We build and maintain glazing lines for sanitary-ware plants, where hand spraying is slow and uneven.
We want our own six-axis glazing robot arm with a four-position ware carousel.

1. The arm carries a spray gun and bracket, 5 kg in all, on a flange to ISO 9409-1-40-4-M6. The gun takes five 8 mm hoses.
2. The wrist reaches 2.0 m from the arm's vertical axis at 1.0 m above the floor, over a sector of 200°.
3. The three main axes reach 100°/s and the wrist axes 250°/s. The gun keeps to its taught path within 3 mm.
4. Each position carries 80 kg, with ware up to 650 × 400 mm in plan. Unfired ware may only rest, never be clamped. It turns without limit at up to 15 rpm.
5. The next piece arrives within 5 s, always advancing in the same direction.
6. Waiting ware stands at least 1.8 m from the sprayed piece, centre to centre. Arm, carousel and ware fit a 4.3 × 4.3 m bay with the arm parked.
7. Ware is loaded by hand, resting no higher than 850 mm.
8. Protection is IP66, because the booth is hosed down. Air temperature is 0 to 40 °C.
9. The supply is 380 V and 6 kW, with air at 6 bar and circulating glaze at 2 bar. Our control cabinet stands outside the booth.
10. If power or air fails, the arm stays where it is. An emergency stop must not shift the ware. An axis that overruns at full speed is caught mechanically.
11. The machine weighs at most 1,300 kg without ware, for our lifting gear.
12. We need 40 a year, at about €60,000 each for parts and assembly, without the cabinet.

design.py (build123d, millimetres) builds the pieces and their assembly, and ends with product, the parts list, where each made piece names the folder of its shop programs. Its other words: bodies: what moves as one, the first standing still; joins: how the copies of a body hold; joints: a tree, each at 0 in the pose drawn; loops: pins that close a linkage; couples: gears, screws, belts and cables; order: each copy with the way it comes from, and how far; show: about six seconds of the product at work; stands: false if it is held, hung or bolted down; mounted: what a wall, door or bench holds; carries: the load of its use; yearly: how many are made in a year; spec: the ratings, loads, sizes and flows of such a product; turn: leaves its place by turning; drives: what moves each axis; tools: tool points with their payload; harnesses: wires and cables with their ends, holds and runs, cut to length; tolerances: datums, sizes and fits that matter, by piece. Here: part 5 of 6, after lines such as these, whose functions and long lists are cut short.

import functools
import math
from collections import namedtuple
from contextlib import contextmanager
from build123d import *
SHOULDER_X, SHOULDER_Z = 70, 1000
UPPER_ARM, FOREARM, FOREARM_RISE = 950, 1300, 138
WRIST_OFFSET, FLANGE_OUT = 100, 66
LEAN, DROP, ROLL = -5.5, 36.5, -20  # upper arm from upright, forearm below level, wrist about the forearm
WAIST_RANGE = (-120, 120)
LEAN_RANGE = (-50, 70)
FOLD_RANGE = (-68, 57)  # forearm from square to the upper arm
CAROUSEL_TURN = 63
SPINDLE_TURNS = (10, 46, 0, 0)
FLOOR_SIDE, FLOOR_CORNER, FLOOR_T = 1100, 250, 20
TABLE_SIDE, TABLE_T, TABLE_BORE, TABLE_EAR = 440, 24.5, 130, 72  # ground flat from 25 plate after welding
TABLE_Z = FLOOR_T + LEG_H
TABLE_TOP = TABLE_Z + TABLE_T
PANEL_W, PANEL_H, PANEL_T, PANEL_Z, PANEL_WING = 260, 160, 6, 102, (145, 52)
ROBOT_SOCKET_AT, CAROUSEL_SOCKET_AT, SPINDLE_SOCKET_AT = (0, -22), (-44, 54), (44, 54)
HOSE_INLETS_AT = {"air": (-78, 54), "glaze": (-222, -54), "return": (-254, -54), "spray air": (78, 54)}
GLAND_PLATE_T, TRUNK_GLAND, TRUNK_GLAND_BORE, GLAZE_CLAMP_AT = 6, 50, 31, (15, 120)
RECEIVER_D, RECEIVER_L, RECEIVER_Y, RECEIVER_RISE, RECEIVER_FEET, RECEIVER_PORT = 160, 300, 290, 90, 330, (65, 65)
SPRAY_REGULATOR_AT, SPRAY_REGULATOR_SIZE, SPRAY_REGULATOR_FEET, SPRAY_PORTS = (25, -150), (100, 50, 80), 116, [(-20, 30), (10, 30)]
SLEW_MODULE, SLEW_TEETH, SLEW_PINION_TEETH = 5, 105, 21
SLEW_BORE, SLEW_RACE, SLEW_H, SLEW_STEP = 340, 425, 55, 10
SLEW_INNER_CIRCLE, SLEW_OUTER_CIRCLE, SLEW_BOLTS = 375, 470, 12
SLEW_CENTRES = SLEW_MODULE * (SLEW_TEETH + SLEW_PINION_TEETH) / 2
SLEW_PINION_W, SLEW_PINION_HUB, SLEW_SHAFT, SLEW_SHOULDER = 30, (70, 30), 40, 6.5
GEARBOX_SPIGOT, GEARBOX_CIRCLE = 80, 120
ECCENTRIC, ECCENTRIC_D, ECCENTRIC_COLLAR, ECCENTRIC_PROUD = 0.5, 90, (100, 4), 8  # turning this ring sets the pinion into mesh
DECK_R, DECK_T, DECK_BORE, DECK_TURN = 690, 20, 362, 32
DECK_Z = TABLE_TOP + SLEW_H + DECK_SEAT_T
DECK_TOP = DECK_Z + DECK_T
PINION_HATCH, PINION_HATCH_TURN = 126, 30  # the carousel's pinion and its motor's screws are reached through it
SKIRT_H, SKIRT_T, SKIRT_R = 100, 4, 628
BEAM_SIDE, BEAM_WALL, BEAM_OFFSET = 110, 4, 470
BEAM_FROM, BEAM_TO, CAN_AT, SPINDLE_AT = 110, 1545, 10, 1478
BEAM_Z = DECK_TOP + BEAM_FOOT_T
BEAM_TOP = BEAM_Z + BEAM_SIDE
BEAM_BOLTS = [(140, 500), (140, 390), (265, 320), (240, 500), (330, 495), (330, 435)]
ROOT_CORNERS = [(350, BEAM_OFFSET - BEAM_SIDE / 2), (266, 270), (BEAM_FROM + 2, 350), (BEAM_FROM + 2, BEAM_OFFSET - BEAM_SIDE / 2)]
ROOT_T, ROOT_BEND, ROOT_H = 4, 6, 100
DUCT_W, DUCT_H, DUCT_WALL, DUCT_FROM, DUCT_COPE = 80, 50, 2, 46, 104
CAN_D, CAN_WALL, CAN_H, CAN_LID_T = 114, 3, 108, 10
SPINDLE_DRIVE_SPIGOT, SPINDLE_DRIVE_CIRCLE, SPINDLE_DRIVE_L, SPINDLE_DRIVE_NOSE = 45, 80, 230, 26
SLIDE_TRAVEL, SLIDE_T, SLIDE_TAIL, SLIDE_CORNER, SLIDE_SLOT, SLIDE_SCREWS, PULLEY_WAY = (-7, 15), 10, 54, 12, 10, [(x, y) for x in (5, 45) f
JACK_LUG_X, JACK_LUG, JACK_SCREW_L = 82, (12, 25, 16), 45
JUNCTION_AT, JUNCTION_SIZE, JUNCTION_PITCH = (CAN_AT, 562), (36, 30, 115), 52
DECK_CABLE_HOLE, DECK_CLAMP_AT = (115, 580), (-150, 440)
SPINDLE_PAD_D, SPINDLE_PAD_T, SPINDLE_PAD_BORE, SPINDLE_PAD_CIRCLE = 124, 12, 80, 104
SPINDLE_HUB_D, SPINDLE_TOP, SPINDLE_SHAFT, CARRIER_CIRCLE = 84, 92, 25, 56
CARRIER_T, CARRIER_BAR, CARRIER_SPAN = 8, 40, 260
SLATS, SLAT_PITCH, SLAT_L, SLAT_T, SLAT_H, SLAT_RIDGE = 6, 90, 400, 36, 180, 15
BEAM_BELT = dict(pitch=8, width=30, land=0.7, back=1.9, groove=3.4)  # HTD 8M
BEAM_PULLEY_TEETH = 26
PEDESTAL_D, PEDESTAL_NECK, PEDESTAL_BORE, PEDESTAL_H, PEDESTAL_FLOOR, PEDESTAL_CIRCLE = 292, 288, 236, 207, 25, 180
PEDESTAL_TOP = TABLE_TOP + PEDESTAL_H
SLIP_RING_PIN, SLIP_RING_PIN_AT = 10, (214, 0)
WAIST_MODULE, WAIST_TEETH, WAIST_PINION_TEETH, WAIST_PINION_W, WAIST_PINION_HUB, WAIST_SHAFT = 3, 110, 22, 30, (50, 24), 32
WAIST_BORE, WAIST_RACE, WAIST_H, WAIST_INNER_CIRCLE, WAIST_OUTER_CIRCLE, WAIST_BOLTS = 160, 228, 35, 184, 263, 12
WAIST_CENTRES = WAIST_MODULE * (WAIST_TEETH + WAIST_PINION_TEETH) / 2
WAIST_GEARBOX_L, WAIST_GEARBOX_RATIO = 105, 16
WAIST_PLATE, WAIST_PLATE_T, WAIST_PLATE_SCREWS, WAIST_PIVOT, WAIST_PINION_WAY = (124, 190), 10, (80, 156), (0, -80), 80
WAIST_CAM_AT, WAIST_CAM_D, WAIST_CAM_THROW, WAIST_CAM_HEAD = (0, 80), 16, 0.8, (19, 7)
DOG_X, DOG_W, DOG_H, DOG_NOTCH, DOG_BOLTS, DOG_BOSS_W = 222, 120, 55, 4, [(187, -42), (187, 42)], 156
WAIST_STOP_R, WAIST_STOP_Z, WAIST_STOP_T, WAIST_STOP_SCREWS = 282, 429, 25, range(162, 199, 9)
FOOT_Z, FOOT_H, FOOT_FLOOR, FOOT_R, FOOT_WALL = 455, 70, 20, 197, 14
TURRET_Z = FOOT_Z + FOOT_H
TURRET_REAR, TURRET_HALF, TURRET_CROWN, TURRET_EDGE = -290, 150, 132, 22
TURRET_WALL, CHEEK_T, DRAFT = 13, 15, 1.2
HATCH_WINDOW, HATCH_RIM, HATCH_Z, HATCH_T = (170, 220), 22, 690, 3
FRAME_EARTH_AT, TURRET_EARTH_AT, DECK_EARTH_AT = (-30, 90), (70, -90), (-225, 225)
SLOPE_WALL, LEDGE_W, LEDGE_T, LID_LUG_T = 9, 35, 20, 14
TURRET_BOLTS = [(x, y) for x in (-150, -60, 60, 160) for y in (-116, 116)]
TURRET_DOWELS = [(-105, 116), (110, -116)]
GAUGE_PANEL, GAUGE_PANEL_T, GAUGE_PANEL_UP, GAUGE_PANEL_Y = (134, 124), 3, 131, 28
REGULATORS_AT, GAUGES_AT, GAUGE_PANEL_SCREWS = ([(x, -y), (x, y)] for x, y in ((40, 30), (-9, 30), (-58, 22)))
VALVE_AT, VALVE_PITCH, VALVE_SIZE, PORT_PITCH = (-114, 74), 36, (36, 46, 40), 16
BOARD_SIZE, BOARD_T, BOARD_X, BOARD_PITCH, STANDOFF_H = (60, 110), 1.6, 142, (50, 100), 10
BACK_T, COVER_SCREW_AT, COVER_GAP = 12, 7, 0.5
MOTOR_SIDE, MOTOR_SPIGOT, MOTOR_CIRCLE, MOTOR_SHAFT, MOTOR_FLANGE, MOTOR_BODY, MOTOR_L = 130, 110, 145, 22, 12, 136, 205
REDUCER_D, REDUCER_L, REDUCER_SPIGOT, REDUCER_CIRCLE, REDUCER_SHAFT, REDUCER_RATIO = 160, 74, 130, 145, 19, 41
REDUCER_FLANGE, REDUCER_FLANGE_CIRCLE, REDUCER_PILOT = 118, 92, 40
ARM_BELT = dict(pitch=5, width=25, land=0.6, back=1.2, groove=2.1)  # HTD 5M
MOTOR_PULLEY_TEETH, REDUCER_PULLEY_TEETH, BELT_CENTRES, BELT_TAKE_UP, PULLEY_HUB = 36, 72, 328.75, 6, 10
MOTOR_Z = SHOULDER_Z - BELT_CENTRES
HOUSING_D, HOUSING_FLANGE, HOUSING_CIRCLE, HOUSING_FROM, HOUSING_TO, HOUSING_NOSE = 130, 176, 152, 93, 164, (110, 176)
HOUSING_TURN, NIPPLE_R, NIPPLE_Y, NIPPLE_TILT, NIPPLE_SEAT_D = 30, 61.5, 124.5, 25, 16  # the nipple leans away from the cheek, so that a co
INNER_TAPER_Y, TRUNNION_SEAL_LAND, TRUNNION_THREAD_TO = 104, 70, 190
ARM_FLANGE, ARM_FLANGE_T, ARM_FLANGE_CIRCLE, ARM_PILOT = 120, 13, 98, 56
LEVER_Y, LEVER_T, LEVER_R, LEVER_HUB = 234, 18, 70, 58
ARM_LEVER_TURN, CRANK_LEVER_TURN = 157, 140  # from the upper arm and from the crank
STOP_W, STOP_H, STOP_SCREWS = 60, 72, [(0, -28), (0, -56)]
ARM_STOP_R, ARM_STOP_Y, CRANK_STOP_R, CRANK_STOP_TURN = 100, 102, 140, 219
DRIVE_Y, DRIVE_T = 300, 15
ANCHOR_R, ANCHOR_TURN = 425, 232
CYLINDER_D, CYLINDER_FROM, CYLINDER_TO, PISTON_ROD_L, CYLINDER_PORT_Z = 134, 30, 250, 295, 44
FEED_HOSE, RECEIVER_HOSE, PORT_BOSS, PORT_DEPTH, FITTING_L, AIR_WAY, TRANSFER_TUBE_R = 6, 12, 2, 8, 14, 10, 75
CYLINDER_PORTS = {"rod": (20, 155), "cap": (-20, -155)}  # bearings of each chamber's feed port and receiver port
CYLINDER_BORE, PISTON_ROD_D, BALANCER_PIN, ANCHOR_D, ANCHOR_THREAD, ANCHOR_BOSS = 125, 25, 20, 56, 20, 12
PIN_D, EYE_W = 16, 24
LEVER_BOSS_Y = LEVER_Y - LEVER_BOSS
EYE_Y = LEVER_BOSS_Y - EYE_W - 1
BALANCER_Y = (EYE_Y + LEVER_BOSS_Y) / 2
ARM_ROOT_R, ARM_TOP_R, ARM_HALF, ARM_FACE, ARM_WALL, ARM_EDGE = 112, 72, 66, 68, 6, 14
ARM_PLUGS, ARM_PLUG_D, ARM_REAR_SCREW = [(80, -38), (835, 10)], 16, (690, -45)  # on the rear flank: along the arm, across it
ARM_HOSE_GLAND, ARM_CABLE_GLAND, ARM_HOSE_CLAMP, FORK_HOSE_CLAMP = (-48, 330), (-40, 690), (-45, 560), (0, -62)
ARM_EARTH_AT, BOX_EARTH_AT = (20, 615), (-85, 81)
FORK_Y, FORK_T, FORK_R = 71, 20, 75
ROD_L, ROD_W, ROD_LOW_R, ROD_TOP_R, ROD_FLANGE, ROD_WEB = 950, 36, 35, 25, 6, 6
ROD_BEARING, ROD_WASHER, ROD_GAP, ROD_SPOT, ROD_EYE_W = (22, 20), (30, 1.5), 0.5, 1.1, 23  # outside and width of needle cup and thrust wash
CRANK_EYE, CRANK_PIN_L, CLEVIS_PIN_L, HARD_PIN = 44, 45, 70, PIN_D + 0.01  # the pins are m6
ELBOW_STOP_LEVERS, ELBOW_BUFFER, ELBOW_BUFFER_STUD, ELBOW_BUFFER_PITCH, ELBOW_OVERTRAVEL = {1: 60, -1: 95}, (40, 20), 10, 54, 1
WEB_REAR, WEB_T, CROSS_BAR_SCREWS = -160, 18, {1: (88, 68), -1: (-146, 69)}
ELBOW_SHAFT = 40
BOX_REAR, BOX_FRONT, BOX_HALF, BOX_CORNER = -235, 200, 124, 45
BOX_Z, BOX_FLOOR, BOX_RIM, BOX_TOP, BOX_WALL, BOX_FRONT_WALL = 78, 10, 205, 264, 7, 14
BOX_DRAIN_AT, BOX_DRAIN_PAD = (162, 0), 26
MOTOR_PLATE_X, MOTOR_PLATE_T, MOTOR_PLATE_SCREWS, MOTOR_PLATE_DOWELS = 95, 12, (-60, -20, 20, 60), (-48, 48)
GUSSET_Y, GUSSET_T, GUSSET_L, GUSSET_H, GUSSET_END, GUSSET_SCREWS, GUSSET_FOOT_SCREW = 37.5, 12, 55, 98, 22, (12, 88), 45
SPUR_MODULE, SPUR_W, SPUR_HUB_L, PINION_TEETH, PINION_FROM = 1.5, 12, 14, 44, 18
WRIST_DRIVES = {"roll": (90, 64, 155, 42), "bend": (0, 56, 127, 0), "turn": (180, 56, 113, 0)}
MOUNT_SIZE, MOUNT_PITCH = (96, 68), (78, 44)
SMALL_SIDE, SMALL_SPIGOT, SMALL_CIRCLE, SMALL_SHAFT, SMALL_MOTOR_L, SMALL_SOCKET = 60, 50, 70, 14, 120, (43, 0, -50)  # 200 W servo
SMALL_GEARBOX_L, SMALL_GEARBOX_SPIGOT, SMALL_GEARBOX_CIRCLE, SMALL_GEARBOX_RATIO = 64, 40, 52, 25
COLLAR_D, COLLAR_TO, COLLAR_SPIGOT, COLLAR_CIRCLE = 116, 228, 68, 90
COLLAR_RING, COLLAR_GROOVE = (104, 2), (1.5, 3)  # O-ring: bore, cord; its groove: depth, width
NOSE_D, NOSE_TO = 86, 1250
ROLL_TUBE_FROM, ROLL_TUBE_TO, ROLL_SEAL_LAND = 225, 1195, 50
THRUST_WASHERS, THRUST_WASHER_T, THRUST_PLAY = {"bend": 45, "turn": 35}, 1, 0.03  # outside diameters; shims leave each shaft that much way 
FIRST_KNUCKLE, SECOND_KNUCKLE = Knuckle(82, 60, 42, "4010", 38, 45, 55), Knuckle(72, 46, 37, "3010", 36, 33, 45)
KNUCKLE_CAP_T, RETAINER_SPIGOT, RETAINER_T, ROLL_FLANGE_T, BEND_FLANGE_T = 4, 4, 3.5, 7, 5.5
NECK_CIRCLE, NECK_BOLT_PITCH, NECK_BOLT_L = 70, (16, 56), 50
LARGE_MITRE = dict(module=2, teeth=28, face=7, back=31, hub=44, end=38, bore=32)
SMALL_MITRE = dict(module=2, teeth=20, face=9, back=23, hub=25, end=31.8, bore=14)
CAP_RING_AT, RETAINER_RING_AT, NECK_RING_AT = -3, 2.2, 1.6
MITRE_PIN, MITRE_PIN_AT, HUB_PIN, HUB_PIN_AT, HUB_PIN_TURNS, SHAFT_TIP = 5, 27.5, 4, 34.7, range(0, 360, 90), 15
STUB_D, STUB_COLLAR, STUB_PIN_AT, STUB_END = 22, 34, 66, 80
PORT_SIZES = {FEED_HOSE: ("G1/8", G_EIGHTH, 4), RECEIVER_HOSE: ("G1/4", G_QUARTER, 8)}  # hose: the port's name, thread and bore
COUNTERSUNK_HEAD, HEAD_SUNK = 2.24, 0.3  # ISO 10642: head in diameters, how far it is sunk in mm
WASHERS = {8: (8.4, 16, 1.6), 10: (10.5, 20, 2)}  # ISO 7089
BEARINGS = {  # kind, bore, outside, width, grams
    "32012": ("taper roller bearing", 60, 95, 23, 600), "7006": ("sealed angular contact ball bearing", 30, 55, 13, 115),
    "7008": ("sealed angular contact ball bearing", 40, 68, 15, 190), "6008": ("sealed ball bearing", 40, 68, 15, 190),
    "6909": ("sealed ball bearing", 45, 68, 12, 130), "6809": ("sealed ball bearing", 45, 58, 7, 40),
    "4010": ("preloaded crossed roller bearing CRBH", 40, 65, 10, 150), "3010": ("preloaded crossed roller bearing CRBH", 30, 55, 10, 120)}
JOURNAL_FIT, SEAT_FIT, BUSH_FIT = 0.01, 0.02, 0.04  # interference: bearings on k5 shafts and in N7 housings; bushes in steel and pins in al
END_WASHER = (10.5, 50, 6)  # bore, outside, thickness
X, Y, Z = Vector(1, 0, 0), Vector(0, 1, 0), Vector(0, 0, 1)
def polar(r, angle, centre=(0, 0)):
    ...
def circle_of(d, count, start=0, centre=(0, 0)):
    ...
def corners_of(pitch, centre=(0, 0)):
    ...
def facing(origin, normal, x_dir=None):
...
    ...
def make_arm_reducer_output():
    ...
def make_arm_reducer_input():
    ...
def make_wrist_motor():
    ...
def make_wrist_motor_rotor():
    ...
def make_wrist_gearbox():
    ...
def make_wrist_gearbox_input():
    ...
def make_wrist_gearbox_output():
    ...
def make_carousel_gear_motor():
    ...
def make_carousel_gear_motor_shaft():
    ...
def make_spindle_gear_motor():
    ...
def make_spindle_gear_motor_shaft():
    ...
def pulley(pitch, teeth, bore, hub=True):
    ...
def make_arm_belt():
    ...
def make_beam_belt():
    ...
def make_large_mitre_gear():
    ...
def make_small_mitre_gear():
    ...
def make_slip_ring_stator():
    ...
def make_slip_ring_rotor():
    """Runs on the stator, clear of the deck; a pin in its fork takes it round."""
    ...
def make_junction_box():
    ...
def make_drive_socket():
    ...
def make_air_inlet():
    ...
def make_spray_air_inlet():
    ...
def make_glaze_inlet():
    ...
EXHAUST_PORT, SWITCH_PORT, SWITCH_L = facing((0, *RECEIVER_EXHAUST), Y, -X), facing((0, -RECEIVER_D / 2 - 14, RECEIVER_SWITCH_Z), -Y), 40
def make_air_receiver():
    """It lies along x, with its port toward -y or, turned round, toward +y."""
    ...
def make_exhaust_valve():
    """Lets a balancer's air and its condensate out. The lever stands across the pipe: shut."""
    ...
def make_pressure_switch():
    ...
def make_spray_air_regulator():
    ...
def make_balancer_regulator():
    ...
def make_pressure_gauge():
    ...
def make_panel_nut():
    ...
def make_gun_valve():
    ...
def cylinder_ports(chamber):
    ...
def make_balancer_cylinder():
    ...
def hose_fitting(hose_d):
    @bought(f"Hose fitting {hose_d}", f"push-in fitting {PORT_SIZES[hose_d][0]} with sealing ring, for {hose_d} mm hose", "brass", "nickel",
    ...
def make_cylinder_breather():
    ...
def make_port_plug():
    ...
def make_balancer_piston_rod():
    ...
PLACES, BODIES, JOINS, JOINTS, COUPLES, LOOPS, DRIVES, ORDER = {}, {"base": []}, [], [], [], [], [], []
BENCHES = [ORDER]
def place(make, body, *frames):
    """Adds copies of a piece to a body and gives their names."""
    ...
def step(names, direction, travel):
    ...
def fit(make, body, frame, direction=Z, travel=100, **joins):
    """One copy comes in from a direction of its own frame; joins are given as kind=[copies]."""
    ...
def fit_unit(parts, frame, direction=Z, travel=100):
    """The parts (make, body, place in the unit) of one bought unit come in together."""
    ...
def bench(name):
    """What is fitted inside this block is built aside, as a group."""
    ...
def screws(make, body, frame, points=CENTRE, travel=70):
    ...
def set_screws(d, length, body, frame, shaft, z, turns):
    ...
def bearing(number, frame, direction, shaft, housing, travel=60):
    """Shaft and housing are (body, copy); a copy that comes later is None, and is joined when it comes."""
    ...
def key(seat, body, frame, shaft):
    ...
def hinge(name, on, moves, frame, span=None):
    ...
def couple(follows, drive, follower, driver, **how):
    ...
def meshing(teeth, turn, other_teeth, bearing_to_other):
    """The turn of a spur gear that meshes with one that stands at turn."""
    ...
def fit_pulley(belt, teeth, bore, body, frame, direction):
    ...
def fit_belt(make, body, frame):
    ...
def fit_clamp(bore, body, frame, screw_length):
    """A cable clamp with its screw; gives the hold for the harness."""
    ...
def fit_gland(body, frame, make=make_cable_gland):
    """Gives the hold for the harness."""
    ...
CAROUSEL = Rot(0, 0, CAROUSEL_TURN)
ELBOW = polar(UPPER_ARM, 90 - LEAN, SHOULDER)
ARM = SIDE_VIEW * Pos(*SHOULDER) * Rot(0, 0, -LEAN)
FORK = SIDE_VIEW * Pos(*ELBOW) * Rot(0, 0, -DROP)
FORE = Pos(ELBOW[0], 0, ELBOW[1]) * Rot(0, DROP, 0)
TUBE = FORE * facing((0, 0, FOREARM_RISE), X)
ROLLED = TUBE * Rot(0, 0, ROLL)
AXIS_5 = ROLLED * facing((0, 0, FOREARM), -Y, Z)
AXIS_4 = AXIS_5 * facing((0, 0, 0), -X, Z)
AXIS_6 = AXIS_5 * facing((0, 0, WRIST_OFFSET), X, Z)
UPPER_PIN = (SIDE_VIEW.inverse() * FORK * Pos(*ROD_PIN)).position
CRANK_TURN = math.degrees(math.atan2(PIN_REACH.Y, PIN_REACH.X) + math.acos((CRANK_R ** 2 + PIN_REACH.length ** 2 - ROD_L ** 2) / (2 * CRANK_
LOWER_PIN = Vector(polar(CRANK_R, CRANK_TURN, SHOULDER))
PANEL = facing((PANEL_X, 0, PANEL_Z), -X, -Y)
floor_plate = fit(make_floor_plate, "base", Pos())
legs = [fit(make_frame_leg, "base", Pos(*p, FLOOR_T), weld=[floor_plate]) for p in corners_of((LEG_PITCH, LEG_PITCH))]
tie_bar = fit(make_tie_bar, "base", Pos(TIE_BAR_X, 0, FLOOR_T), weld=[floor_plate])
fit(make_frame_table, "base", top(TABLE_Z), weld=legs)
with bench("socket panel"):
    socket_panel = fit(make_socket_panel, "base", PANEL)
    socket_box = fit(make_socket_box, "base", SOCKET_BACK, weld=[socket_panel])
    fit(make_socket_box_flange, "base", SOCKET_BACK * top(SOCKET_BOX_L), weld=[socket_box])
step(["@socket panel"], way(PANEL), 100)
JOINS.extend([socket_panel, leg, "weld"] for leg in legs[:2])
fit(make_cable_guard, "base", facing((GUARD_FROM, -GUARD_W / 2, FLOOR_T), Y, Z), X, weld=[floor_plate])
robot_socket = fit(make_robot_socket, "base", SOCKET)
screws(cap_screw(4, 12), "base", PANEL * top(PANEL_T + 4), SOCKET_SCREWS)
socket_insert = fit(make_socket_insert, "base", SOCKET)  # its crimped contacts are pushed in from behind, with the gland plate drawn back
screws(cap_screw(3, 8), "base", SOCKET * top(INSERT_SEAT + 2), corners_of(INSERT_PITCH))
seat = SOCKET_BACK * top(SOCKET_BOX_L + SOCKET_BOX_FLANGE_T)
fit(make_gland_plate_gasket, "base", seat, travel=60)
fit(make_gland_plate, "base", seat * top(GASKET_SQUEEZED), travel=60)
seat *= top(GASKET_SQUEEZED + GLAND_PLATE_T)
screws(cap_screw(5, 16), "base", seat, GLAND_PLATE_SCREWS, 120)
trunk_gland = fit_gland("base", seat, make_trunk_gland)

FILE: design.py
carousel_socket, spindle_socket = screws(make_drive_socket, "base", PANEL * top(PANEL_T), [CAROUSEL_SOCKET_AT, SPINDLE_SOCKET_AT])
inlets = {name: screws(make, "base", PANEL * top(PANEL_T), [point])[0]
          for (name, point), make in zip(HOSE_INLETS_AT.items(), (make_air_inlet, make_glaze_inlet, make_glaze_inlet, make_spray_air_inlet))}
glaze_clamp = fit_clamp(16, "base", Pos(*GLAZE_CLAMP_AT, FLOOR_T), 12)
SPRAY_REGULATOR = Pos(*SPRAY_REGULATOR_AT, FLOOR_T)
spray_regulator = fit(make_spray_air_regulator, "base", SPRAY_REGULATOR, -Y, 150)
screws(button_screw(5, 12), "base", SPRAY_REGULATOR * top(4), circle_of(SPRAY_REGULATOR_FEET, 2))
RECEIVERS = {side: Rot(0, 0, 90 - 90 * side) * Pos(0, RECEIVER_Y, FLOOR_T) for side in (1, -1)}
receivers, pressure_switches = {}, {}
for name, (side, frame) in zip(("shoulder receiver", "elbow receiver"), RECEIVERS.items()):
    with bench(name):
        receivers[side] = fit(make_air_receiver, "base", frame)
        screws(make_exhaust_valve, "base", frame * EXHAUST_PORT)
        pressure_switches[side], = screws(make_pressure_switch, "base", frame * SWITCH_PORT)
    step([f"@{name}"], way(frame, Y), 150)
screws(cap_screw(8, 20), "base", top(FLOOR_T + 4), corners_of((RECEIVER_FEET, 2 * RECEIVER_Y)))
FRAME_EARTH = Pos(*FRAME_EARTH_AT, FLOOR_T)
frame_earth, = screws(make_earth_stud, "base", FRAME_EARTH)

SLEW_DRIVE = Pos(SLEW_CENTRES, 0, TABLE_Z)
pinion_turn = Rot(0, 0, meshing(SLEW_TEETH, CAROUSEL_TURN, SLEW_PINION_TEETH, 0))
fit(make_carousel_eccentric, "base", SLEW_DRIVE * Pos(0, -ECCENTRIC), -Z, 60)
carousel_drive = place(make_carousel_gear_motor, "base", SLEW_DRIVE) + place(make_carousel_gear_motor_shaft, "carousel pinion", SLEW_DRIVE * pinion_turn)
ORDER.append({"put": carousel_drive, "path": [[0, 0, -69], [600, 0, 0]]})
screws(cap_screw(10, 40), "base", SLEW_DRIVE * top(TABLE_T), circle_of(GEARBOX_CIRCLE, 4, 45))
_, slew_gear = fit_unit([(make_slewing_inner_ring, "base"), (make_slewing_gear_ring, "carousel", CAROUSEL)], top(TABLE_TOP))
screws(cap_screw(12, 55), "base", top(TABLE_TOP + SLEW_H - SLEW_STEP - 13), circle_of(SLEW_INNER_CIRCLE, SLEW_BOLTS, 15))
seat = SLEW_DRIVE * pinion_turn * top(SLEW_SHOULDER)
slew_pinion = fit(make_carousel_pinion, "carousel pinion", seat)  # slides on over the key, so that fitting it puts no load on the gear motor's bearings
seat *= top(SLEW_PINION_HUB[1] + SLEW_PINION_W)
fit(make_shaft_end_washer, "carousel pinion", seat)
screws(cap_screw(10, 20), "carousel pinion", seat * top(END_WASHER[2]))
pedestal = fit(make_pedestal, "base", top(TABLE_TOP))
screws(cap_screw(16, 45), "base", top(TABLE_TOP + PEDESTAL_FLOOR), circle_of(PEDESTAL_CIRCLE, 8), 250)
hinge("carousel", "base", "carousel", top(DECK_Z))
hinge("carousel pinion", "base", "carousel pinion", SLEW_DRIVE)
couple("carousel pinion", "carousel", slew_pinion, slew_gear, ratio=-SLEW_TEETH / SLEW_PINION_TEETH)
DRIVES.append({"joint": "carousel", "by": carousel_drive, "rated": 800, "peak": 2000, "speed": 30, "brake": True})

DECK = CAROUSEL * top(DECK_TOP)
with bench("deck"):
    deck = fit(make_carousel_deck, "carousel", DECK * top(-DECK_T))
    fit(make_deck_seat, "carousel", CAROUSEL * under(DECK_Z), weld=[deck])
    for k in range(8):
        fit(make_deck_skirt, "carousel", CAROUSEL * radial(2 * SKIRT_R, DECK_Z - SKIRT_H / 2, DECK_TURN + 45 * (k + 0.5)), -Y, 120, weld=[deck])
step(["@deck"], Z, 300)
screws(cap_screw(12, 45), "carousel", DECK, circle_of(SLEW_OUTER_CIRCLE, SLEW_BOLTS, 15))
DECK_HATCH = DECK * Pos(*polar(SLEW_CENTRES, PINION_HATCH_TURN))
fit(make_pinion_hatch, "carousel", DECK_HATCH)
screws(button_screw(5, 12), "carousel", DECK_HATCH * top(HATCH_T), circle_of(PINION_HATCH + 18, 3))
fit(dowel(SLIP_RING_PIN, 40), "carousel", DECK * Pos(*SLIP_RING_PIN_AT, -DECK_T), press=[deck])
slip_stator, slip_rotor = fit_unit([(make_slip_ring_stator, "base"), (make_slip_ring_rotor, "carousel", CAROUSEL)], top(DECK_TOP), Z, 160)
JOINS.append([slip_stator, pedestal, "clamp"])
deck_earth, = screws(make_earth_stud, "carousel", DECK, [DECK_EARTH_AT])
fit(make_waist_stop, "base", top(WAIST_STOP_Z - WAIST_STOP_T / 2))
for turn in WAIST_STOP_SCREWS:
    screws(cap_screw(12, 160), "base", radial(2 * WAIST_STOP_R, WAIST_STOP_Z, turn), travel=180)


# ======== The four beams
def carousel_station(n):
    station, spindle, shaft = CAROUSEL * Rot(0, 0, -90 * (n - 1)), f"spindle {n}", f"spindle drive {n}"
    middle = BEAM_Z + BEAM_SIDE / 2
    along = lambda x: station * facing((x, BEAM_OFFSET, middle), X)
    can_axis, head = station * CAN_AXIS, station * Pos(SPINDLE_AT, BEAM_OFFSET, BEAM_TOP)
    work = head * Rot(0, 0, SPINDLE_TURNS[n - 1])
    root_run = Vector(ROOT_CORNERS[1]) - Vector(ROOT_CORNERS[0])
    with bench(f"spindle head {n}"):
        housing = fit(make_spindle_housing, "carousel", head)
        rings = [bearing("7006", head * top(z), side, (spindle, None), ("carousel", housing))[0] for z, side in zip(SPINDLE_BEARINGS, (-Z, Z))]
        fit(shaft_seal(SPINDLE_SEAL_LAND, 55, 7), "carousel", head * top(SPINDLE_SEAL + 1), press=[housing])
        arbor = fit(make_work_spindle, spindle, work, Z, 170, press=rings)
        fit(lock_nut(30, 1.5, 45, 9), spindle, work * under(SPINDLE_BEARINGS[0]))
        key(SPINDLE_KEY, spindle, work, arbor)
        driven = fit_pulley(BEAM_BELT, BEAM_PULLEY_TEETH, SPINDLE_SHAFT, spindle, work * top(-BEAM_SIDE / 2), -Z)
    with bench(f"support {n}"):
        fit(make_slat_carrier, spindle, work * top(SPINDLE_TOP))
        slats = screws(make_support_slat, spindle, work * top(SPINDLE_TOP + CARRIER_T), [(0, y) for y in SLAT_ROWS])
        screws(button_screw(8, 30), spindle, work * under(SPINDLE_TOP), SLAT_SCREWS)
    slide, jack = can_axis * top(DECK_TOP - SLIDE_T), lambda x: can_axis * facing((x, 0, DECK_TOP - JACK_LUG[2] / 2), X)
    with bench(shaft):
        drive = fit_unit([(make_spindle_gear_motor, "carousel"), (make_spindle_gear_motor_shaft, shaft)], slide)
        fit(make_motor_slide, "carousel", slide, Z, 130)
        screws(make_countersunk_screw, "carousel", slide * top(SLIDE_T - HEAD_SUNK), circle_of(SPINDLE_DRIVE_CIRCLE, 4, 45))
        driver = fit_pulley(BEAM_BELT, BEAM_PULLEY_TEETH, SPINDLE_SHAFT, shaft, can_axis * top(middle), Z)
    with bench(f"beam {n}"):
        beam = fit(make_carousel_beam, "carousel", station * Pos(BEAM_FROM, BEAM_OFFSET, middle))
        fit(make_spindle_pad, "carousel", head, weld=[beam])
        tail = fit(make_beam_tail, "carousel", along(BEAM_FROM - ROOT_T), -Z, weld=[beam])
        fit(make_belt_duct, "carousel", along(DUCT_FROM), -Z, weld=[tail])
        foot = fit(make_beam_foot, "carousel", station * top(DECK_TOP), -Z, weld=[beam])
        fit(make_drive_can, "carousel", can_axis * top(BEAM_Z), -X, 150, weld=[foot])  # the duct is welded into its window too
        wall = fit(make_root_wall, "carousel", station * facing((*ROOT_CORNERS[0], BEAM_Z), root_run.cross(Z), root_run), Y, 130, weld=[foot])
        fit(make_root_top, "carousel", station * top(BEAM_Z + ROOT_H), weld=[wall, beam])
        fit(make_jack_lug, "carousel", jack(JACK_LUG_X), -Y, 40, weld=[foot])
        # The slack belt is drawn through beam and duct first. The spindle's pulley is let down into one end of it, and the drive's is lifted into the other with the slide fully forward.
        step([f"@spindle head {n}"], Z, 120)
        screws(cap_screw(8, 20), "carousel", head * top(SPINDLE_PAD_T + 10), circle_of(SPINDLE_PAD_CIRCLE, 4, 45), 100)
        BENCHES[-1].append({"put": [f"@{shaft}"], "path": [way(station, X * SLIDE_TRAVEL[1]), [0, 0, -130]]})
        belt = fit_belt(make_beam_belt, "carousel", can_axis * top(middle))
        screws(washer(8), "carousel", slide * under(0), SLIDE_SCREWS)
        screws(cap_screw(8, 22), "carousel", slide * under(-WASHERS[8][2]), SLIDE_SCREWS)
        screws(make_jack_nut, "carousel", jack(JACK_LUG_X + JACK_LUG[0]))
        screws(make_jack_screw, "carousel", jack(SLIDE_FRONT + JACK_SCREW_L))
        fit(make_beam_plug, "carousel", along(BEAM_TO), press=[beam])
        fit(make_can_lid, "carousel", can_axis * top(BEAM_Z + CAN_H))
        for turn in (90, 270):
            screws(button_screw(5, 12), "carousel", can_axis * radial(CAN_D, BEAM_Z + CAN_H - 7, turn), travel=30)
    step([f"@beam {n}"], Z, 300)
    bolts = place(cap_screw(12, 35), "carousel", *[station * Pos(*p) * under(DECK_Z) for p in BEAM_BOLTS])
    ORDER.append({"put": bolts, "path": [[0, 0, -150], way(station, Y * 420)]})
    step([f"@support {n}"], Z, 50)
    screws(cap_screw(8, 20), spindle, work * top(SPINDLE_TOP + CARRIER_T), circle_of(CARRIER_CIRCLE, 4, 45), 220)
    box = fit(make_junction_box, "carousel", station * Pos(*JUNCTION_AT, DECK_TOP), Z, 160)
    screws(button_screw(5, 12), "carousel", station * top(DECK_TOP + 4), circle_of(JUNCTION_PITCH, 2, 0, JUNCTION_AT), 140)
    clamp = fit_clamp(9, "carousel", station * Pos(*DECK_CLAMP_AT, DECK_TOP), 12)
    hinge(spindle, "carousel", spindle, head)
    hinge(shaft, "carousel", shaft, can_axis * top(DECK_TOP))
    couple(shaft, spindle, driver, driven, belt=belt)
    DRIVES.append({"joint": spindle, "by": drive, "rated": 40, "peak": 60, "speed": 120})
    return dict(frame=station, seat=work * top(SPINDLE_TOP + CARRIER_T + SLAT_H), slats=slats, box=box, motor=drive[0], clamp=clamp)


STATIONS = [carousel_station(n) for n in (1, 2, 3, 4)]

# ======== Waist and turret
_, waist_gear = fit_unit([(make_waist_inner_ring, "turret"), (make_waist_gear_ring, "base")], top(PEDESTAL_TOP))
screws(cap_screw(10, 35), "base", top(PEDESTAL_TOP + WAIST_PINION_W - 11), circle_of(WAIST_OUTER_CIRCLE, WAIST_BOLTS))
WAIST_SEAT = Pos(-WAIST_CENTRES, 0, TURRET_Z)
WAIST_DRIVE = WAIST_SEAT * under(WAIST_PLATE_T)
WAIST_MOTOR = WAIST_DRIVE * top(-WAIST_GEARBOX_L)
pinion_turn = Rot(0, 0, -meshing(WAIST_TEETH, 0, WAIST_PINION_TEETH, 180))
with bench("turret foot"):
    turret_foot = fit(make_turret_foot, "turret", top(FOOT_Z))
    for point in TURRET_DOWELS:
        fit(dowel(10, 30), "turret", Pos(*point, TURRET_Z - 16), press=[turret_foot])
    screws(make_grease_nipple, "turret", top(FOOT_Z) * FOOT_NIPPLE)
    fit(make_waist_dog, "turret", top(FOOT_Z), -Z)
    screws(cap_screw(16, 65), "turret", under(FOOT_Z + DOG_NOTCH - DOG_H + 16), DOG_BOLTS, 100)
    for turn in (90, 270):
        screws(make_waist_buffer, "turret", Pos(DOG_X, 0) * radial(DOG_W, WAIST_STOP_Z, turn))
    fit(dowel(10, 30), "turret", WAIST_SEAT * Pos(*WAIST_PIVOT, 2 - FOOT_FLOOR), press=[turret_foot])
step(["@turret foot"], Z, 100)
screws(cap_screw(10, 45), "turret", top(TURRET_Z), circle_of(WAIST_INNER_CIRCLE, WAIST_BOLTS))
with bench("waist drive"):
    fit(make_waist_drive_plate, "turret", WAIST_SEAT)
    _, waist_input, waist_output = fit_unit([(make_waist_gearbox, "turret"), (make_waist_gearbox_input, "waist rotor", top(6 - WAIST_GEARBOX_L)),
                                             (make_waist_gearbox_output, "waist pinion", pinion_turn)], WAIST_DRIVE, -Z)
    screws(cap_screw(8, 25), "turret", WAIST_SEAT * under(0), circle_of(GEARBOX_CIRCLE, 4, 45))
    seat = WAIST_DRIVE * pinion_turn * top(TURRET_Z + WAIST_PLATE_T - PEDESTAL_TOP)
    waist_pinion = fit(make_waist_pinion, "waist pinion", seat * top(-WAIST_PINION_W - WAIST_PINION_HUB[1]), press=[waist_output])
    fit(make_shaft_end_washer, "waist pinion", seat)
    screws(cap_screw(10, 20), "waist pinion", seat * top(END_WASHER[2]))
step(["@waist drive"], Z, 100)  # down into mesh; the backlash is then set and locked from above
fit(make_waist_eccentric, "turret", WAIST_SEAT * Pos(*WAIST_CAM_AT))
screws(cap_screw(8, 35), "turret", WAIST_SEAT * top(WAIST_PLATE_T + 0.5 + WAIST_CAM_HEAD[1]), [WAIST_CAM_SCREW])
screws(washer(10), "turret", WAIST_SEAT * top(WAIST_PLATE_T), corners_of(WAIST_PLATE_SCREWS))
screws(cap_screw(10, 30), "turret", WAIST_SEAT * top(WAIST_PLATE_T + WASHERS[10][2]), corners_of(WAIST_PLATE_SCREWS))
waist_motor = fit_unit([(make_main_motor, "turret"), (make_main_motor_rotor, "waist rotor")], WAIST_MOTOR, -Z)
JOINS.append([waist_input, waist_motor[1], "clamp"])
screws(cap_screw(8, 25), "turret", WAIST_MOTOR * under(-MOTOR_FLANGE), circle_of(MOTOR_CIRCLE, 4, 45), 230)
BOARD = Pos(BOARD_X, 0, TURRET_Z + STANDOFF_H)
screws(make_board_standoff, "turret", BOARD * top(-STANDOFF_H), corners_of(BOARD_PITCH))
brake_board = fit(make_brake_board, "turret", BOARD)
screws(cap_screw(3, 6), "turret", BOARD * top(BOARD_T), corners_of(BOARD_PITCH))
VALVE = Pos(*VALVE_AT, TURRET_Z)
gun_valve = fit(make_gun_valve, "turret", VALVE)
screws(cap_screw(5, 50), "turret", VALVE * top(VALVE_SIZE[2]), circle_of(VALVE_PITCH, 2, 90))
TURRET_EARTH = Pos(*TURRET_EARTH_AT, TURRET_Z)
turret_earth, = screws(make_earth_stud, "turret", TURRET_EARTH)
turret = fit(make_turret, "turret", SIDE_VIEW, Y, 350)

screws(cap_screw(12, 40), "turret", top(TURRET_Z + LEDGE_T), TURRET_BOLTS, 100)
hinge("waist", "base", "turret", top(PEDESTAL_TOP), WAIST_RANGE)
hinge("waist pinion", "turret", "waist pinion", WAIST_DRIVE)
hinge("waist rotor", "turret", "waist rotor", WAIST_MOTOR)
couple("waist pinion", "waist", waist_pinion, waist_gear, ratio=-WAIST_TEETH / WAIST_PINION_TEETH)
couple("waist rotor", "waist pinion", waist_input, waist_output, ratio=WAIST_GEARBOX_RATIO, unit=True)
DRIVES.append({"joint": "waist", "by": waist_motor, "rated": 350, "peak": 900, "speed": 120, "brake": True})

GAUGES = SIDE_VIEW * GAUGE_SEAT * top(GAUGE_PANEL_T)
with bench("gauge panel"):
    fit(make_gauge_panel, "turret", GAUGES * top(-GAUGE_PANEL_T))
    regulators = screws(make_balancer_regulator, "turret", GAUGES, REGULATORS_AT)
    gauges = screws(make_pressure_gauge, "turret", GAUGES, GAUGES_AT)
    screws(make_panel_nut, "turret", GAUGES * under(-GAUGE_PANEL_T) * Rot(0, 0, 90), [(y, -x) for x, y in REGULATORS_AT + GAUGES_AT])


# ======== Shoulder: the left side (+y) drives the upper arm, the right side the elbow's crank
def outward(side, point, turn=0):
    """A frame in the arm's middle plane with z toward one cover, and x at turn in the side view."""
    return SIDE_VIEW * facing((*point, 0), Z * -side, Vector(polar(1, turn)))


def seen_from(side, points):
    return [(x, -side * z) for x, z in points]


def shoulder_bearings(side, body, shaft, turn):
    """The housing slides on over the trunnion and into the cheek."""
    axis, shaft_frame = outward(side, SHOULDER, HOUSING_TURN), outward(side, SHOULDER, turn)
    seal = shaft_seal(TRUNNION_SEAL_LAND, BEARINGS["32012"][2], 10)
    with bench(f"{body} bearings"):
        housing = fit(make_shoulder_bearing_housing, "turret", axis)
        rings = [bearing("32012", axis * top(z), direction, (body, None), ("turret", housing))[0] for z, direction in ((INNER_TAPER_Y, -Z), (HOUSING_TO - TAPER_W, Z))]
        for z, direction in ((HOUSING_FROM, -Z), (HOUSING_TO + 1, Z)):
            fit(seal, "turret", axis * top(z), direction, press=[housing])
    step([f"@{body} bearings"], way(axis), 200)
    JOINS.extend([ring, shaft, "press"] for ring in rings)
    screws(cap_screw(10, 30), "turret", axis * top(HOUSING_TO), circle_of(HOUSING_CIRCLE, 6, 30))
    fit(make_seal_ring, body, shaft_frame, Z, 140)
    fit(lock_nut(60, 2, 80, 13), body, shaft_frame * top(HOUSING_NOSE[1]), Z, 140)
    screws(make_grease_nipple, "turret", axis * NIPPLE_SEAT, travel=40)


def shoulder_drive(side, name, body, joint, trunnion_name, turn, make_back_plate, chamber):
    """Back plate, balancer, reducer, belt and motor under one cover. The balancer's lever stands at turn; that chamber of its cylinder is fed, and the other breathes."""
    cheek, axis, motor_axis = outward(side, (0, 0)), outward(side, SHOULDER, turn), outward(side, (SHOULDER_X, MOTOR_Z), 180) * top(DRIVE_Y)
    reducer_axis, rotor, gear = outward(side, SHOULDER, -90) * top(DRIVE_Y), f"{name} rotor", f"{name} reducer"
    fit(make_back_plate, "turret", SIDE_VIEW * top(-side * TURRET_HALF), Z * -side, 160)
    screws(make_drive_pillar, "turret", cheek * top(TURRET_HALF + BACK_T), seen_from(side, PILLARS))
    screws(make_balancer_anchor, "turret", cheek * top(TURRET_HALF), seen_from(side, [ANCHOR]))
    tip, plane = polar(LEVER_R, turn, SHOULDER), -side * BALANCER_Y
    stroke = Vector(tip) - Vector(ANCHOR)
    barrel = SIDE_VIEW * facing((*ANCHOR, plane), stroke, Z.cross(stroke))
    with bench(f"{name} balancer"):
        lever = fit(make_balancer_lever, body, axis * top(LEVER_Y))
        fit_unit([(make_balancer_cylinder, f"{name} cylinder"), (make_balancer_piston_rod, f"{name} piston", top(stroke.length))], barrel, Y * side, 140)
        screws(shoulder_screw(BALANCER_PIN), body, outward(side, tip) * under(LEVER_BOSS_Y))
        ports = {}
        for room in CYLINDER_PORTS:
            makers = map(hose_fitting, PORT_SIZES) if room == chamber else (make_port_plug, make_cylinder_breather)
            ports[room] = [(screws(make, f"{name} cylinder", barrel * port, travel=30)[0], barrel * port * top(FITTING_L)) for make, port in zip(makers, cylinder_ports(room))]
    step([f"@{name} balancer"], way(cheek), 200)
    JOINS.append([lever, trunnion_name, "press"])
    screws(shoulder_screw(BALANCER_PIN), "turret", outward(side, ANCHOR) * top(EYE_Y))
    with bench(f"{name} drive"):
        fit(make_drive_plate, "turret", SIDE_VIEW * top(-side * (DRIVE_Y + DRIVE_T / 2) - DRIVE_T / 2))
        _, output, shaft = fit_unit([(make_arm_reducer, "turret"), (make_arm_reducer_output, body, Rot(0, 0, -side * (turn + 90))), (make_arm_reducer_input, gear)], reducer_axis, -Z)
        screws(cap_screw(8, 30), "turret", reducer_axis * top(DRIVE_T), circle_of(REDUCER_CIRCLE, 12, 15))
        motor = fit_unit([(make_main_motor, "turret"), (make_main_motor_rotor, rotor)], motor_axis, -Z)
        screws(cap_screw(8, 40), "turret", motor_axis * under(-MOTOR_FLANGE), circle_of(MOTOR_CIRCLE, 4, 45), 240)
        screws(make_nut, "turret", motor_axis * top(DRIVE_T), circle_of(MOTOR_CIRCLE, 4, 45))
    step([f"@{name} drive"], way(cheek), 240)
    screws(cap_screw(10, 80), body, axis * top(DRIVE_Y + REDUCER_BACK - 12), circle_of(REDUCER_FLANGE_CIRCLE, 8, 22.5), 110)
    screws(cap_screw(12, 35), "turret", cheek * top(DRIVE_Y + DRIVE_T), seen_from(side, PILLARS), 110)
    run = under(REDUCER_BACK + 4.5 + ARM_BELT["width"] / 2)
    large = fit(pulley(ARM_BELT["pitch"], REDUCER_PULLEY_TEETH, REDUCER_SHAFT, False), gear, reducer_axis * run, -Z, 90, clamp=[shaft])
    small = fit_pulley(ARM_BELT, MOTOR_PULLEY_TEETH, MOTOR_SHAFT, rotor, motor_axis * run, -Z)
    belt = fit_belt(make_arm_belt, "turret", reducer_axis * run)
    hinge(gear, "turret", gear, reducer_axis)
    hinge(rotor, "turret", rotor, motor_axis)
    hinge(f"{name} cylinder", "turret", f"{name} cylinder", SIDE_VIEW * Pos(*ANCHOR, plane))
    JOINTS.append({"name": f"{name} piston", "type": "slide", "on": f"{name} cylinder", "moves": f"{name} piston", "at": at(barrel, z=CYLINDER_TO), "axis": way(barrel),
                   "range": [round(ANCHOR_R + end * (LEVER_R + 5) - stroke.length, 1) for end in (-1, 1)]})
    LOOPS.append({"between": [f"{name} piston", body], "at": at(SIDE_VIEW, *tip, plane), "axis": list(Y)})
    couple(gear, joint, shaft, output, ratio=side * REDUCER_RATIO, unit=True)
    couple(rotor, gear, small, large, belt=belt)
    return dict(motor=motor, frame=motor_axis, ports=ports[chamber])


def fit_stop(name, make_stop, seat, plane, path):
    with bench(name):
        fit(make_stop, "turret", SIDE_VIEW * seat)
        screws(make_end_buffer, "turret", SIDE_VIEW * seat * buffer_seat(plane))
    ORDER.append({"put": [f"@{name}"], "path": path})
    screws(cap_screw(16, 35), "turret", SIDE_VIEW * seat * under(-CHEEK_T), [(x, -y) for x, y in STOP_SCREWS])


fit_stop("crank stop", make_crank_stop, CRANK_STOP, FORK_Y + FORK_T / 2, [[0, 0, 380]])
ARM_LEVER, CRANK_LEVER = 90 - LEAN + ARM_LEVER_TURN, CRANK_TURN + CRANK_LEVER_TURN
CRANK = outward(-1, SHOULDER, CRANK_LEVER)
ROD = SIDE_VIEW * facing(LOWER_PIN + Z * (FORK_Y + FORK_T + ROD_GAP), Z, UPPER_PIN - LOWER_PIN)
CRANK_PIN_END = CRANK * Pos(*CRANK_PIN, FORK_Y + FORK_T + 2 * ROD_GAP + ROD_EYE_W + ROD_SPOT)  # leaves the eye 0.1 of play beside each thrust washer
with bench("rod"):
    rod = fit(make_elbow_rod, "rod", ROD)
    for x, z0, z1 in ((0, ROD_SPOT, ROD_EYE_W), (ROD_L, ROD_SPOT, ROD_W - ROD_SPOT)):
        fit(make_rod_bearing, "rod", ROD * Pos(x, 0, (z0 + z1 - ROD_BEARING[1]) / 2), -Z, press=[rod])
        for face in (under(z0), top(z1)):
            fit(make_rod_thrust_washer, "rod", ROD * Pos(x, 0) * face, Z, 30)
with bench("crank and rod"):
    crank = fit(make_elbow_crank, "crank", CRANK * top(FORK_Y))
    fit(rod_pin(CRANK_PIN_L), "crank", CRANK_PIN_END * top(-CRANK_PIN_L), press=[crank])
    set_screws(6, 10, "crank", CRANK * Pos(*CRANK_PIN), PIN_D, FORK_Y + FORK_T / 2, [-CRANK_LEVER_TURN])
    step(["@rod"], way(ROD), 60)
    fit(make_pin_end_washer, "crank", CRANK_PIN_END, Z, 30)
    screws(cap_screw(8, 16), "crank", CRANK_PIN_END * top(2))
    crank_trunnion = fit(make_crank_trunnion, "crank", CRANK, press=[crank])
ORDER.append({"put": ["@crank and rod"], "path": [[0, 130, 0], [0, 0, 300]]})
shoulder_bearings(-1, "crank", crank_trunnion, CRANK_LEVER)
ARM_TRUNNION, ARM_EARTH = outward(1, SHOULDER, ARM_LEVER), ARM * on_arm(ARM_EARTH_AT)
with bench("upper arm"):
    upper_arm = fit(make_upper_arm, "upper arm", ARM)
    bearing("6008", ARM * top(ARM_FACE - BEARINGS["6008"][3]), Z, ("crank", None), ("upper arm", upper_arm))
    for point in arm_flange_holes()[1]:
        fit(dowel(10, 30), "upper arm", ARM_TRUNNION * Pos(*point, ARM_FACE - 19), press=[upper_arm])
    for point in ARM_PLUGS:
        screws(make_arm_plug, "upper arm", ARM * on_rear_flank(point))
    screws(button_screw(5, 8), "upper arm", ARM * ARM_SCREW_SEAT)
ORDER.append({"put": ["@upper arm"], "path": [[0, 13, 0], way(ARM, Y * 300)]})
arm_trunnion = fit(make_arm_trunnion, "upper arm", ARM_TRUNNION, Z, 200)
screws(cap_screw(10, 35), "upper arm", ARM_TRUNNION * top(ARM_FACE + ARM_FLANGE_T), arm_flange_holes()[0], 200)
shoulder_bearings(1, "upper arm", arm_trunnion, ARM_LEVER)
for name, seat, out in zip(("rear stop", "front stop"), ARM_STOPS, (-100, 100)):
    fit_stop(name, make_arm_stop, seat, ARM_STOP_Y, [[out, 0, 0], [0, 0, 200]])
step(["@gauge panel"], way(GAUGES), 80)
screws(button_screw(5, 12), "turret", GAUGES, GAUGE_PANEL_SCREWS)
hose_gland, cable_gland = (fit_gland("upper arm", ARM * on_arm(point)) for point in (ARM_HOSE_GLAND, ARM_CABLE_GLAND))
arm_clamp = fit_clamp(HOSE_BUNDLE, "upper arm", ARM * on_arm(ARM_HOSE_CLAMP) * Rot(0, 0, 160), 12)
arm_earth, = screws(make_earth_stud, "upper arm", ARM_EARTH)
hinge("shoulder", "turret", "upper arm", outward(1, SHOULDER), [end - LEAN for end in LEAN_RANGE])
hinge("elbow", "upper arm", "forearm", outward(1, ELBOW), [end - DROP + LEAN for end in FOLD_RANGE])  # the controller also keeps the forearm between 50 above and 75 below level
hinge("crank", "turret", "crank", outward(1, SHOULDER))
hinge("rod", "crank", "rod", ROD)
LOOPS.append({"between": ["rod", "forearm"], "at": at(ROD, ROD_L, 0, ROD_W / 2), "axis": list(Y)})
SHOULDER_DRIVE = shoulder_drive(1, "shoulder", "upper arm", "shoulder", arm_trunnion, ARM_LEVER, make_left_back_plate, "rod")
ELBOW_DRIVE = shoulder_drive(-1, "elbow", "crank", "crank", crank_trunnion, CRANK_LEVER, make_right_back_plate, "cap")
# Motor, belt and reducer alone. The shoulder's balancer pulls at 4.9 bar and the elbow's pushes at 4.4 bar; with 0 to 5 kg in hand they leave either reducer under 250 N m of
# the arm's weight in every pose. The elbow's figures change with the four-bar's pose
DRIVES.append({"joint": "shoulder", "by": SHOULDER_DRIVE["motor"], "rated": 350, "peak": 900, "speed": 120, "brake": True})
DRIVES.append({"joint": "elbow", "by": ELBOW_DRIVE["motor"], "with": "shoulder", "rated": 250, "peak": 620, "speed": 120, "brake": True})


# ======== Wrist, built on the bench
def o_ring(bore, body, frame):
    BENCHES[-1].append({"put": place(wrist_o_ring(bore), body, frame), "in_place": "opened"})  # a closed ring, stretched over the spigot


def wrist_output(k, frame, make_retainer, make_shaft, shaft_body, housing_body):
    """A shaft with its seal, retainer and bearing; gives the shaft."""
    front = knuckle_front(k)
    ring = fit(make_retainer, housing_body, frame)
    o_ring(BEARINGS[k.bearing][2], housing_body, frame * top(front - RETAINER_SPIGOT + RETAINER_RING_AT))
    fit(shaft_seal(k.land, k.seal, 7), housing_body, frame * top(front + RETAINER_T - 7), press=[ring])
    shaft = fit(make_shaft, shaft_body, frame)
    bearing(k.bearing, frame * top(k.seat), -Z, (shaft_body, shaft), (housing_body, None))
    return shaft


def cross_pin(body, frame, z, through):
    fit(spring_pin(MITRE_PIN, 24), body, frame * radial(-24, z), Z, 45, press=[through])


def small_mitre(body, frame):
    gear = fit(make_small_mitre_gear, body, frame, -Z, 40)
    cross_pin(body, frame, MITRE_PIN_AT, gear)
    return gear


def large_mitre(body, frame, **joins):
    gear = fit(make_large_mitre_gear, body, frame, -Z, 40, **joins)
    for turn in HUB_PIN_TURNS:
        fit(spring_pin(HUB_PIN, 8), body, frame * radial(MIDDLE_BUSH[1] + 0.1, HUB_PIN_AT, turn), Z, 20, press=[gear])
    return gear


def close_knuckle(k, body, frame, make_cap):
    screws(button_screw(3, 10), body, frame * top(knuckle_front(k) + RETAINER_T), retainer_screws(k), 40)
    back = frame * under(-k.d / 2)
    with bench(f"{body} cap"):
        fit(make_cap, body, back)
        o_ring(k.bore, body, back * top(CAP_RING_AT))
    step([f"@{body} cap"], way(back), 100)
    screws(button_screw(4, 12), body, back * top(KNUCKLE_CAP_T), cap_screws(k))


IDLER = AXIS_5 * Rot(0, 0, 180 / SMALL_MITRE["teeth"])
with bench("flange"):
    tool_flange = wrist_output(SECOND_KNUCKLE, AXIS_6, make_flange_retainer, make_tool_flange, "flange", "bend housing")
    fit(make_flange_spacer, "flange", AXIS_6, -Z)
    flange_mitre = small_mitre("flange", AXIS_6)
with bench("idler"):
    fit(make_idler_shaft, "idler", IDLER)
    upper_idler_mitre = small_mitre("idler", IDLER)
with bench("bend sleeve"):
    sleeve = wrist_output(FIRST_KNUCKLE, AXIS_5, make_bend_retainer, make_bend_sleeve, "bend housing", "roll housing")
    o_ring(SECOND_KNUCKLE.bore, "bend housing", AXIS_5 * top(BEND_FACE + NECK_RING_AT))
    for z, direction in ((IDLER_BUSH, -Z), (WRIST_OFFSET - IDLER_BUSH - SMALL_BUSH[2], Z)):
        fit(bush(*SMALL_BUSH), "bend housing", AXIS_5 * top(z), direction, press=[sleeve])
    bend_mitre = large_mitre("bend housing", AXIS_5 * BEND_MITRE, press=[sleeve])
    step(["@idler"], way(AXIS_5, -Z), 100)
    lower_idler_mitre = small_mitre("idler", IDLER * under(WRIST_OFFSET))
with bench("turn shaft"):
    tube = fit(make_turn_shaft, "turn shaft", ROLLED * Rot(0, 0, 90))
    fit(make_turn_stub, "turn shaft", AXIS_4, -Z, press=[tube])
    cross_pin("turn shaft", AXIS_4, STUB_PIN_AT, tube)
    turn_mitre = small_mitre("turn shaft", AXIS_4)
with bench("bend tube"):
    tube = fit(make_bend_tube, "bend tube", ROLLED)
    for z, direction in zip(MIDDLE_BUSHES, (-Z, Z)):
        fit(bush(*MIDDLE_BUSH), "bend tube", ROLLED * top(z), direction, press=[tube])
    tube_mitre = large_mitre("bend tube", AXIS_4)
with bench("wrist"):
    tube = fit(make_roll_tube, "roll housing", ROLLED)
    roll_sleeve = fit(make_roll_sleeve, "roll housing", ROLLED, weld=[tube])
    roll_tail = fit(make_roll_tail, "roll housing", ROLLED, -Z, weld=[tube])
    o_ring(FIRST_KNUCKLE.bore, "roll housing", ROLLED * top(ROLL_FACE + NECK_RING_AT))
    fit(bush(*LARGE_BUSH), "roll housing", ROLLED * top(WRIST_DRIVES["roll"][2]), -Z, press=[roll_tail])
    fit(bush(*LARGE_BUSH), "roll housing", ROLLED * top(FOREARM - LARGE_MITRE["end"] - END_PLAY - LARGE_BUSH[2]), press=[roll_sleeve])
    step(["@bend tube"], way(TUBE), FOREARM)
    step(["@turn shaft"], way(TUBE), FOREARM)
    fit(make_wrist_housing, "roll housing", AXIS_5, X)
    screws(cap_screw(4, 12), "roll housing", ROLLED * under(ROLL_FACE - ROLL_FLANGE_T + 4), circle_of(NECK_CIRCLE, 6))
    step(["@bend sleeve"], way(AXIS_5), 80)
    close_knuckle(FIRST_KNUCKLE, "roll housing", AXIS_5, make_wrist_cap)
    fit(make_flange_housing, "bend housing", AXIS_6, X)
    screws(cap_screw(5, NECK_BOLT_L), "bend housing", AXIS_6 * NECK_BOLT_SEAT, corners_of(NECK_BOLT_PITCH), 90)
    step(["@flange"], way(AXIS_6), 80)
    close_knuckle(SECOND_KNUCKLE, "bend housing", AXIS_6, make_flange_cap)

# ======== Forearm, elbow housing and wrist drives
with bench("forearm"):
    forearm_tube = fit(make_forearm_tube, "forearm", TUBE)
    collar = fit(make_forearm_collar, "forearm", TUBE, -Z, weld=[forearm_tube])
    nose = fit(make_forearm_nose, "forearm", TUBE, weld=[forearm_tube])
    for k in range(2):
        JOINS.append([bearing("6909", TUBE * top(NOSE_BEARINGS + k * BEARINGS["6909"][3]), Z, ("roll housing", None), ("forearm", nose))[0], roll_sleeve, "press"])
    fit(shaft_seal(ROLL_SEAL_LAND, 68, 7), "forearm", TUBE * top(NOSE_TO - 7), press=[nose])
    step(["@wrist"], way(TUBE), FOREARM)
    bearing("6809", TUBE * top(TAIL_BEARING), -Z, ("roll housing", None), ("forearm", collar), 110)
    fit(make_tail_spring, "roll housing", TUBE * top(TAIL_BEARING - TAIL_SPRING), -Z, 110)
    fit(make_collar_o_ring, "forearm", TUBE * top(BOX_FRONT + COLLAR_GROOVE[0] - COLLAR_RING[1] / 2), -Z, 110)

WRIST_BODIES, WRIST_MOTORS, pinions = {"roll": "roll housing", "bend": "bend tube", "turn": "turn shaft"}, {}, {}

with bench("wrist drives"):
    motor_plate = fit(make_wrist_motor_plate, "forearm", TUBE * top(MOTOR_PLATE_X))
    mount = TUBE * Pos(*drive_centre("roll"), MOTOR_PLATE_X + MOTOR_PLATE_T)
    fit(make_roll_gearbox_mount, "forearm", mount)
    screws(cap_screw(6, 55), "forearm", mount * top(WRIST_DRIVES["roll"][3]), corners_of(MOUNT_PITCH))
    for point in circle_of(MOUNT_PITCH[0], 2):
        fit(dowel(6, 20), "forearm", mount * Pos(*point, -10), -Z, 40, press=[motor_plate])
    for side in (-1, 1):
        fit(make_motor_plate_gusset, "forearm", FORE * facing((MOTOR_PLATE_X, side * GUSSET_Y - GUSSET_T / 2, BOX_Z + BOX_FLOOR), Y, -X), X)
    screws(cap_screw(6, 25), "forearm", TUBE * top(MOTOR_PLATE_X + MOTOR_PLATE_T), GUSSET_HOLES)
    for axis, (round_axis, teeth, start, forward) in WRIST_DRIVES.items():
        gearbox, rotor, pinion = TUBE * Pos(*drive_centre(axis), MOTOR_PLATE_X + forward), f"{axis} rotor", f"{axis} pinion"
        motor_turn, pinion_turn = Rot(0, 0, round_axis + 180), Rot(0, 0, meshing(teeth, ROLL, PINION_TEETH, round_axis))
        motor_frame = gearbox * top(-SMALL_GEARBOX_L) * motor_turn
        _, hub, output = fit_unit([(make_wrist_gearbox, "forearm"), (make_wrist_gearbox_input, rotor, top(6 - SMALL_GEARBOX_L) * motor_turn), (make_wrist_gearbox_output, pinion, pinion_turn)], gearbox, -Z)
        screws(cap_screw(5, 20), "forearm", gearbox * top(MOTOR_PLATE_T), circle_of(SMALL_GEARBOX_CIRCLE, 4, 45))
        WRIST_MOTORS[axis] = fit_unit([(make_wrist_motor, "forearm"), (make_wrist_motor_rotor, rotor)], motor_frame, -Z), motor_frame
        JOINS.append([hub, WRIST_MOTORS[axis][0][1], "clamp"])
        screws(cap_screw(5, 16), "forearm", motor_frame * under(-7), circle_of(SMALL_CIRCLE, 4, 45), 140)
        seat = gearbox * pinion_turn * (top(PINION_FROM) if axis == "bend" else under(PINION_FROM + SPUR_W + SPUR_HUB_L))
        pinions[axis] = fit(make_wrist_pinion, pinion, seat, Z if axis == "bend" else -Z, press=[output])
        set_screws(5, 6, pinion, seat, SMALL_SHAFT + SEAT_FIT, SPUR_HUB_L / 2, [90])
        hinge(pinion, "forearm", pinion, gearbox)
        hinge(rotor, "forearm", rotor, motor_frame)
        couple(rotor, pinion, hub, output, ratio=SMALL_GEARBOX_RATIO, unit=True)

with bench("elbow"):
    elbow_housing = fit(make_elbow_housing, "forearm", FORE)
    for point in FORK_PINS:
        fit(dowel(8, 20), "forearm", FORE * Pos(*point, BOX_Z - 10), -Z, press=[elbow_housing])
    cheeks = {side: fit(make_fork_cheek, "forearm", FORK * top(side * (FORK_Y + FORK_T / 2) - FORK_T / 2), -Y) for side in (1, -1)}
    for side, cheek in cheeks.items():
        bearing("7008", FORK * facing((0, 0, side * FORK_Y), Z * side), Z, ("upper arm", None), ("forearm", cheek))
    screws(make_large_sealing_washer, "forearm", FORE * top(BOX_Z + BOX_FLOOR), FORK_BOLTS, 160)
    screws(cap_screw(8, 30), "forearm", FORE * top(BOX_Z + BOX_FLOOR + 1), FORK_BOLTS, 160)
    step(["@forearm"], way(TUBE), 120)
    screws(cap_screw(8, 30), "forearm", TUBE * under(TAIL_BEARING), circle_of(COLLAR_CIRCLE, 6))
    for (axis, shaft), make_wheel in zip(WRIST_BODIES.items(), (make_roll_wheel, make_bend_wheel, make_turn_wheel)):
        _, teeth, start, _ = WRIST_DRIVES[axis]
        body, joint = (shaft, axis) if axis == "roll" else (f"{axis} wheel",) * 2
        seat, point = ROLLED * wheel_seat(axis), ROLLED * dog_seat(axis)
        over_the_shafts = [way(FORE, X * -100), way(FORE, Z * 140)]
        if axis in THRUST_WASHERS:
            (make_shim, make_washer), (behind, before) = thrust_rings(axis), thrust_gap(axis)
            for make, z in ((make_washer, before - THRUST_PLAY - THRUST_WASHER_T), (make_shim, behind)):
                BENCHES[-1].append({"put": place(make, body, ROLLED * top(z)), "path": over_the_shafts})
        wheel = place(make_wheel, body, seat)
        BENCHES[-1].append({"put": wheel, "path": over_the_shafts})
        screws(cap_screw(5, 20), body, seat * clamp_screw_seat(axis), travel=40)
        if body == shaft:
            set_screws(6, 10, body, seat, WHEEL_BORES[axis] - JOURNAL_FIT, CLAMP_Z, [180])
            JOINS.append([wheel[0], roll_tail, "clamp"])
        else:
            screws(make_dog_screw, body, point, travel=40)
            hinge(joint, "forearm", body, TUBE * top(start))
            LOOPS.append({"between": [body, shaft], "at": at(point), "axis": way(point)})
        couple(f"{axis} pinion", joint, pinions[axis], wheel[0], ratio=-teeth / PINION_TEETH)
    box_gland = fit_gland("forearm", FORE * BOX_GLAND)
    BOX_EARTH = FORE * Pos(*BOX_EARTH_AT, BOX_Z + BOX_FLOOR)
    box_earth, = screws(make_earth_stud, "forearm", BOX_EARTH, travel=150)
    BENCHES[-1].append({"put": ["@wrist drives"], "path": [way(FORE, X * -30), way(FORE, Z * 140)]})
    for point in MOTOR_PLATE_PINS:
        fit(dowel(6, 20), "forearm", FORE * Pos(*point, BOX_Z + 0.5), -Z, 40, press=[elbow_housing])
    screws(make_sealing_washer, "forearm", FORE * under(BOX_Z), MOTOR_PLATE_BOLTS + GUSSET_BOLTS)
    screws(cap_screw(6, 25), "forearm", FORE * under(BOX_Z - 1), MOTOR_PLATE_BOLTS + GUSSET_BOLTS)
    screws(make_breather_drain, "forearm", FORE * under(BOX_Z), [BOX_DRAIN_AT])
    for flank, make_bar in ((-1, make_fork_web), (1, make_fork_bridge)):
        fit(make_bar, "forearm", FORK, -Y)
        for side in cheeks:
            screws(cap_screw(8, 35), "forearm", FORK * facing((*CROSS_BAR_SCREWS[flank], side * (FORK_Y + FORK_T)), Z * side))
        screws(make_elbow_buffer, "forearm", FORK * elbow_stop_seat(flank), circle_of(ELBOW_BUFFER_PITCH, 2), 40)
step(["@elbow"], way(FORE), 220)
for side in (1, -1):
    fit(make_elbow_shim, "upper arm", FORK * facing((0, 0, side * ARM_FACE), Z * side), X, 160)
fit(make_elbow_shaft, "upper arm", FORK, -Z, 220)
fit(lock_nut(ELBOW_SHAFT, 1.5, 56, 11), "upper arm", FORK * top(ELBOW_SPAN))
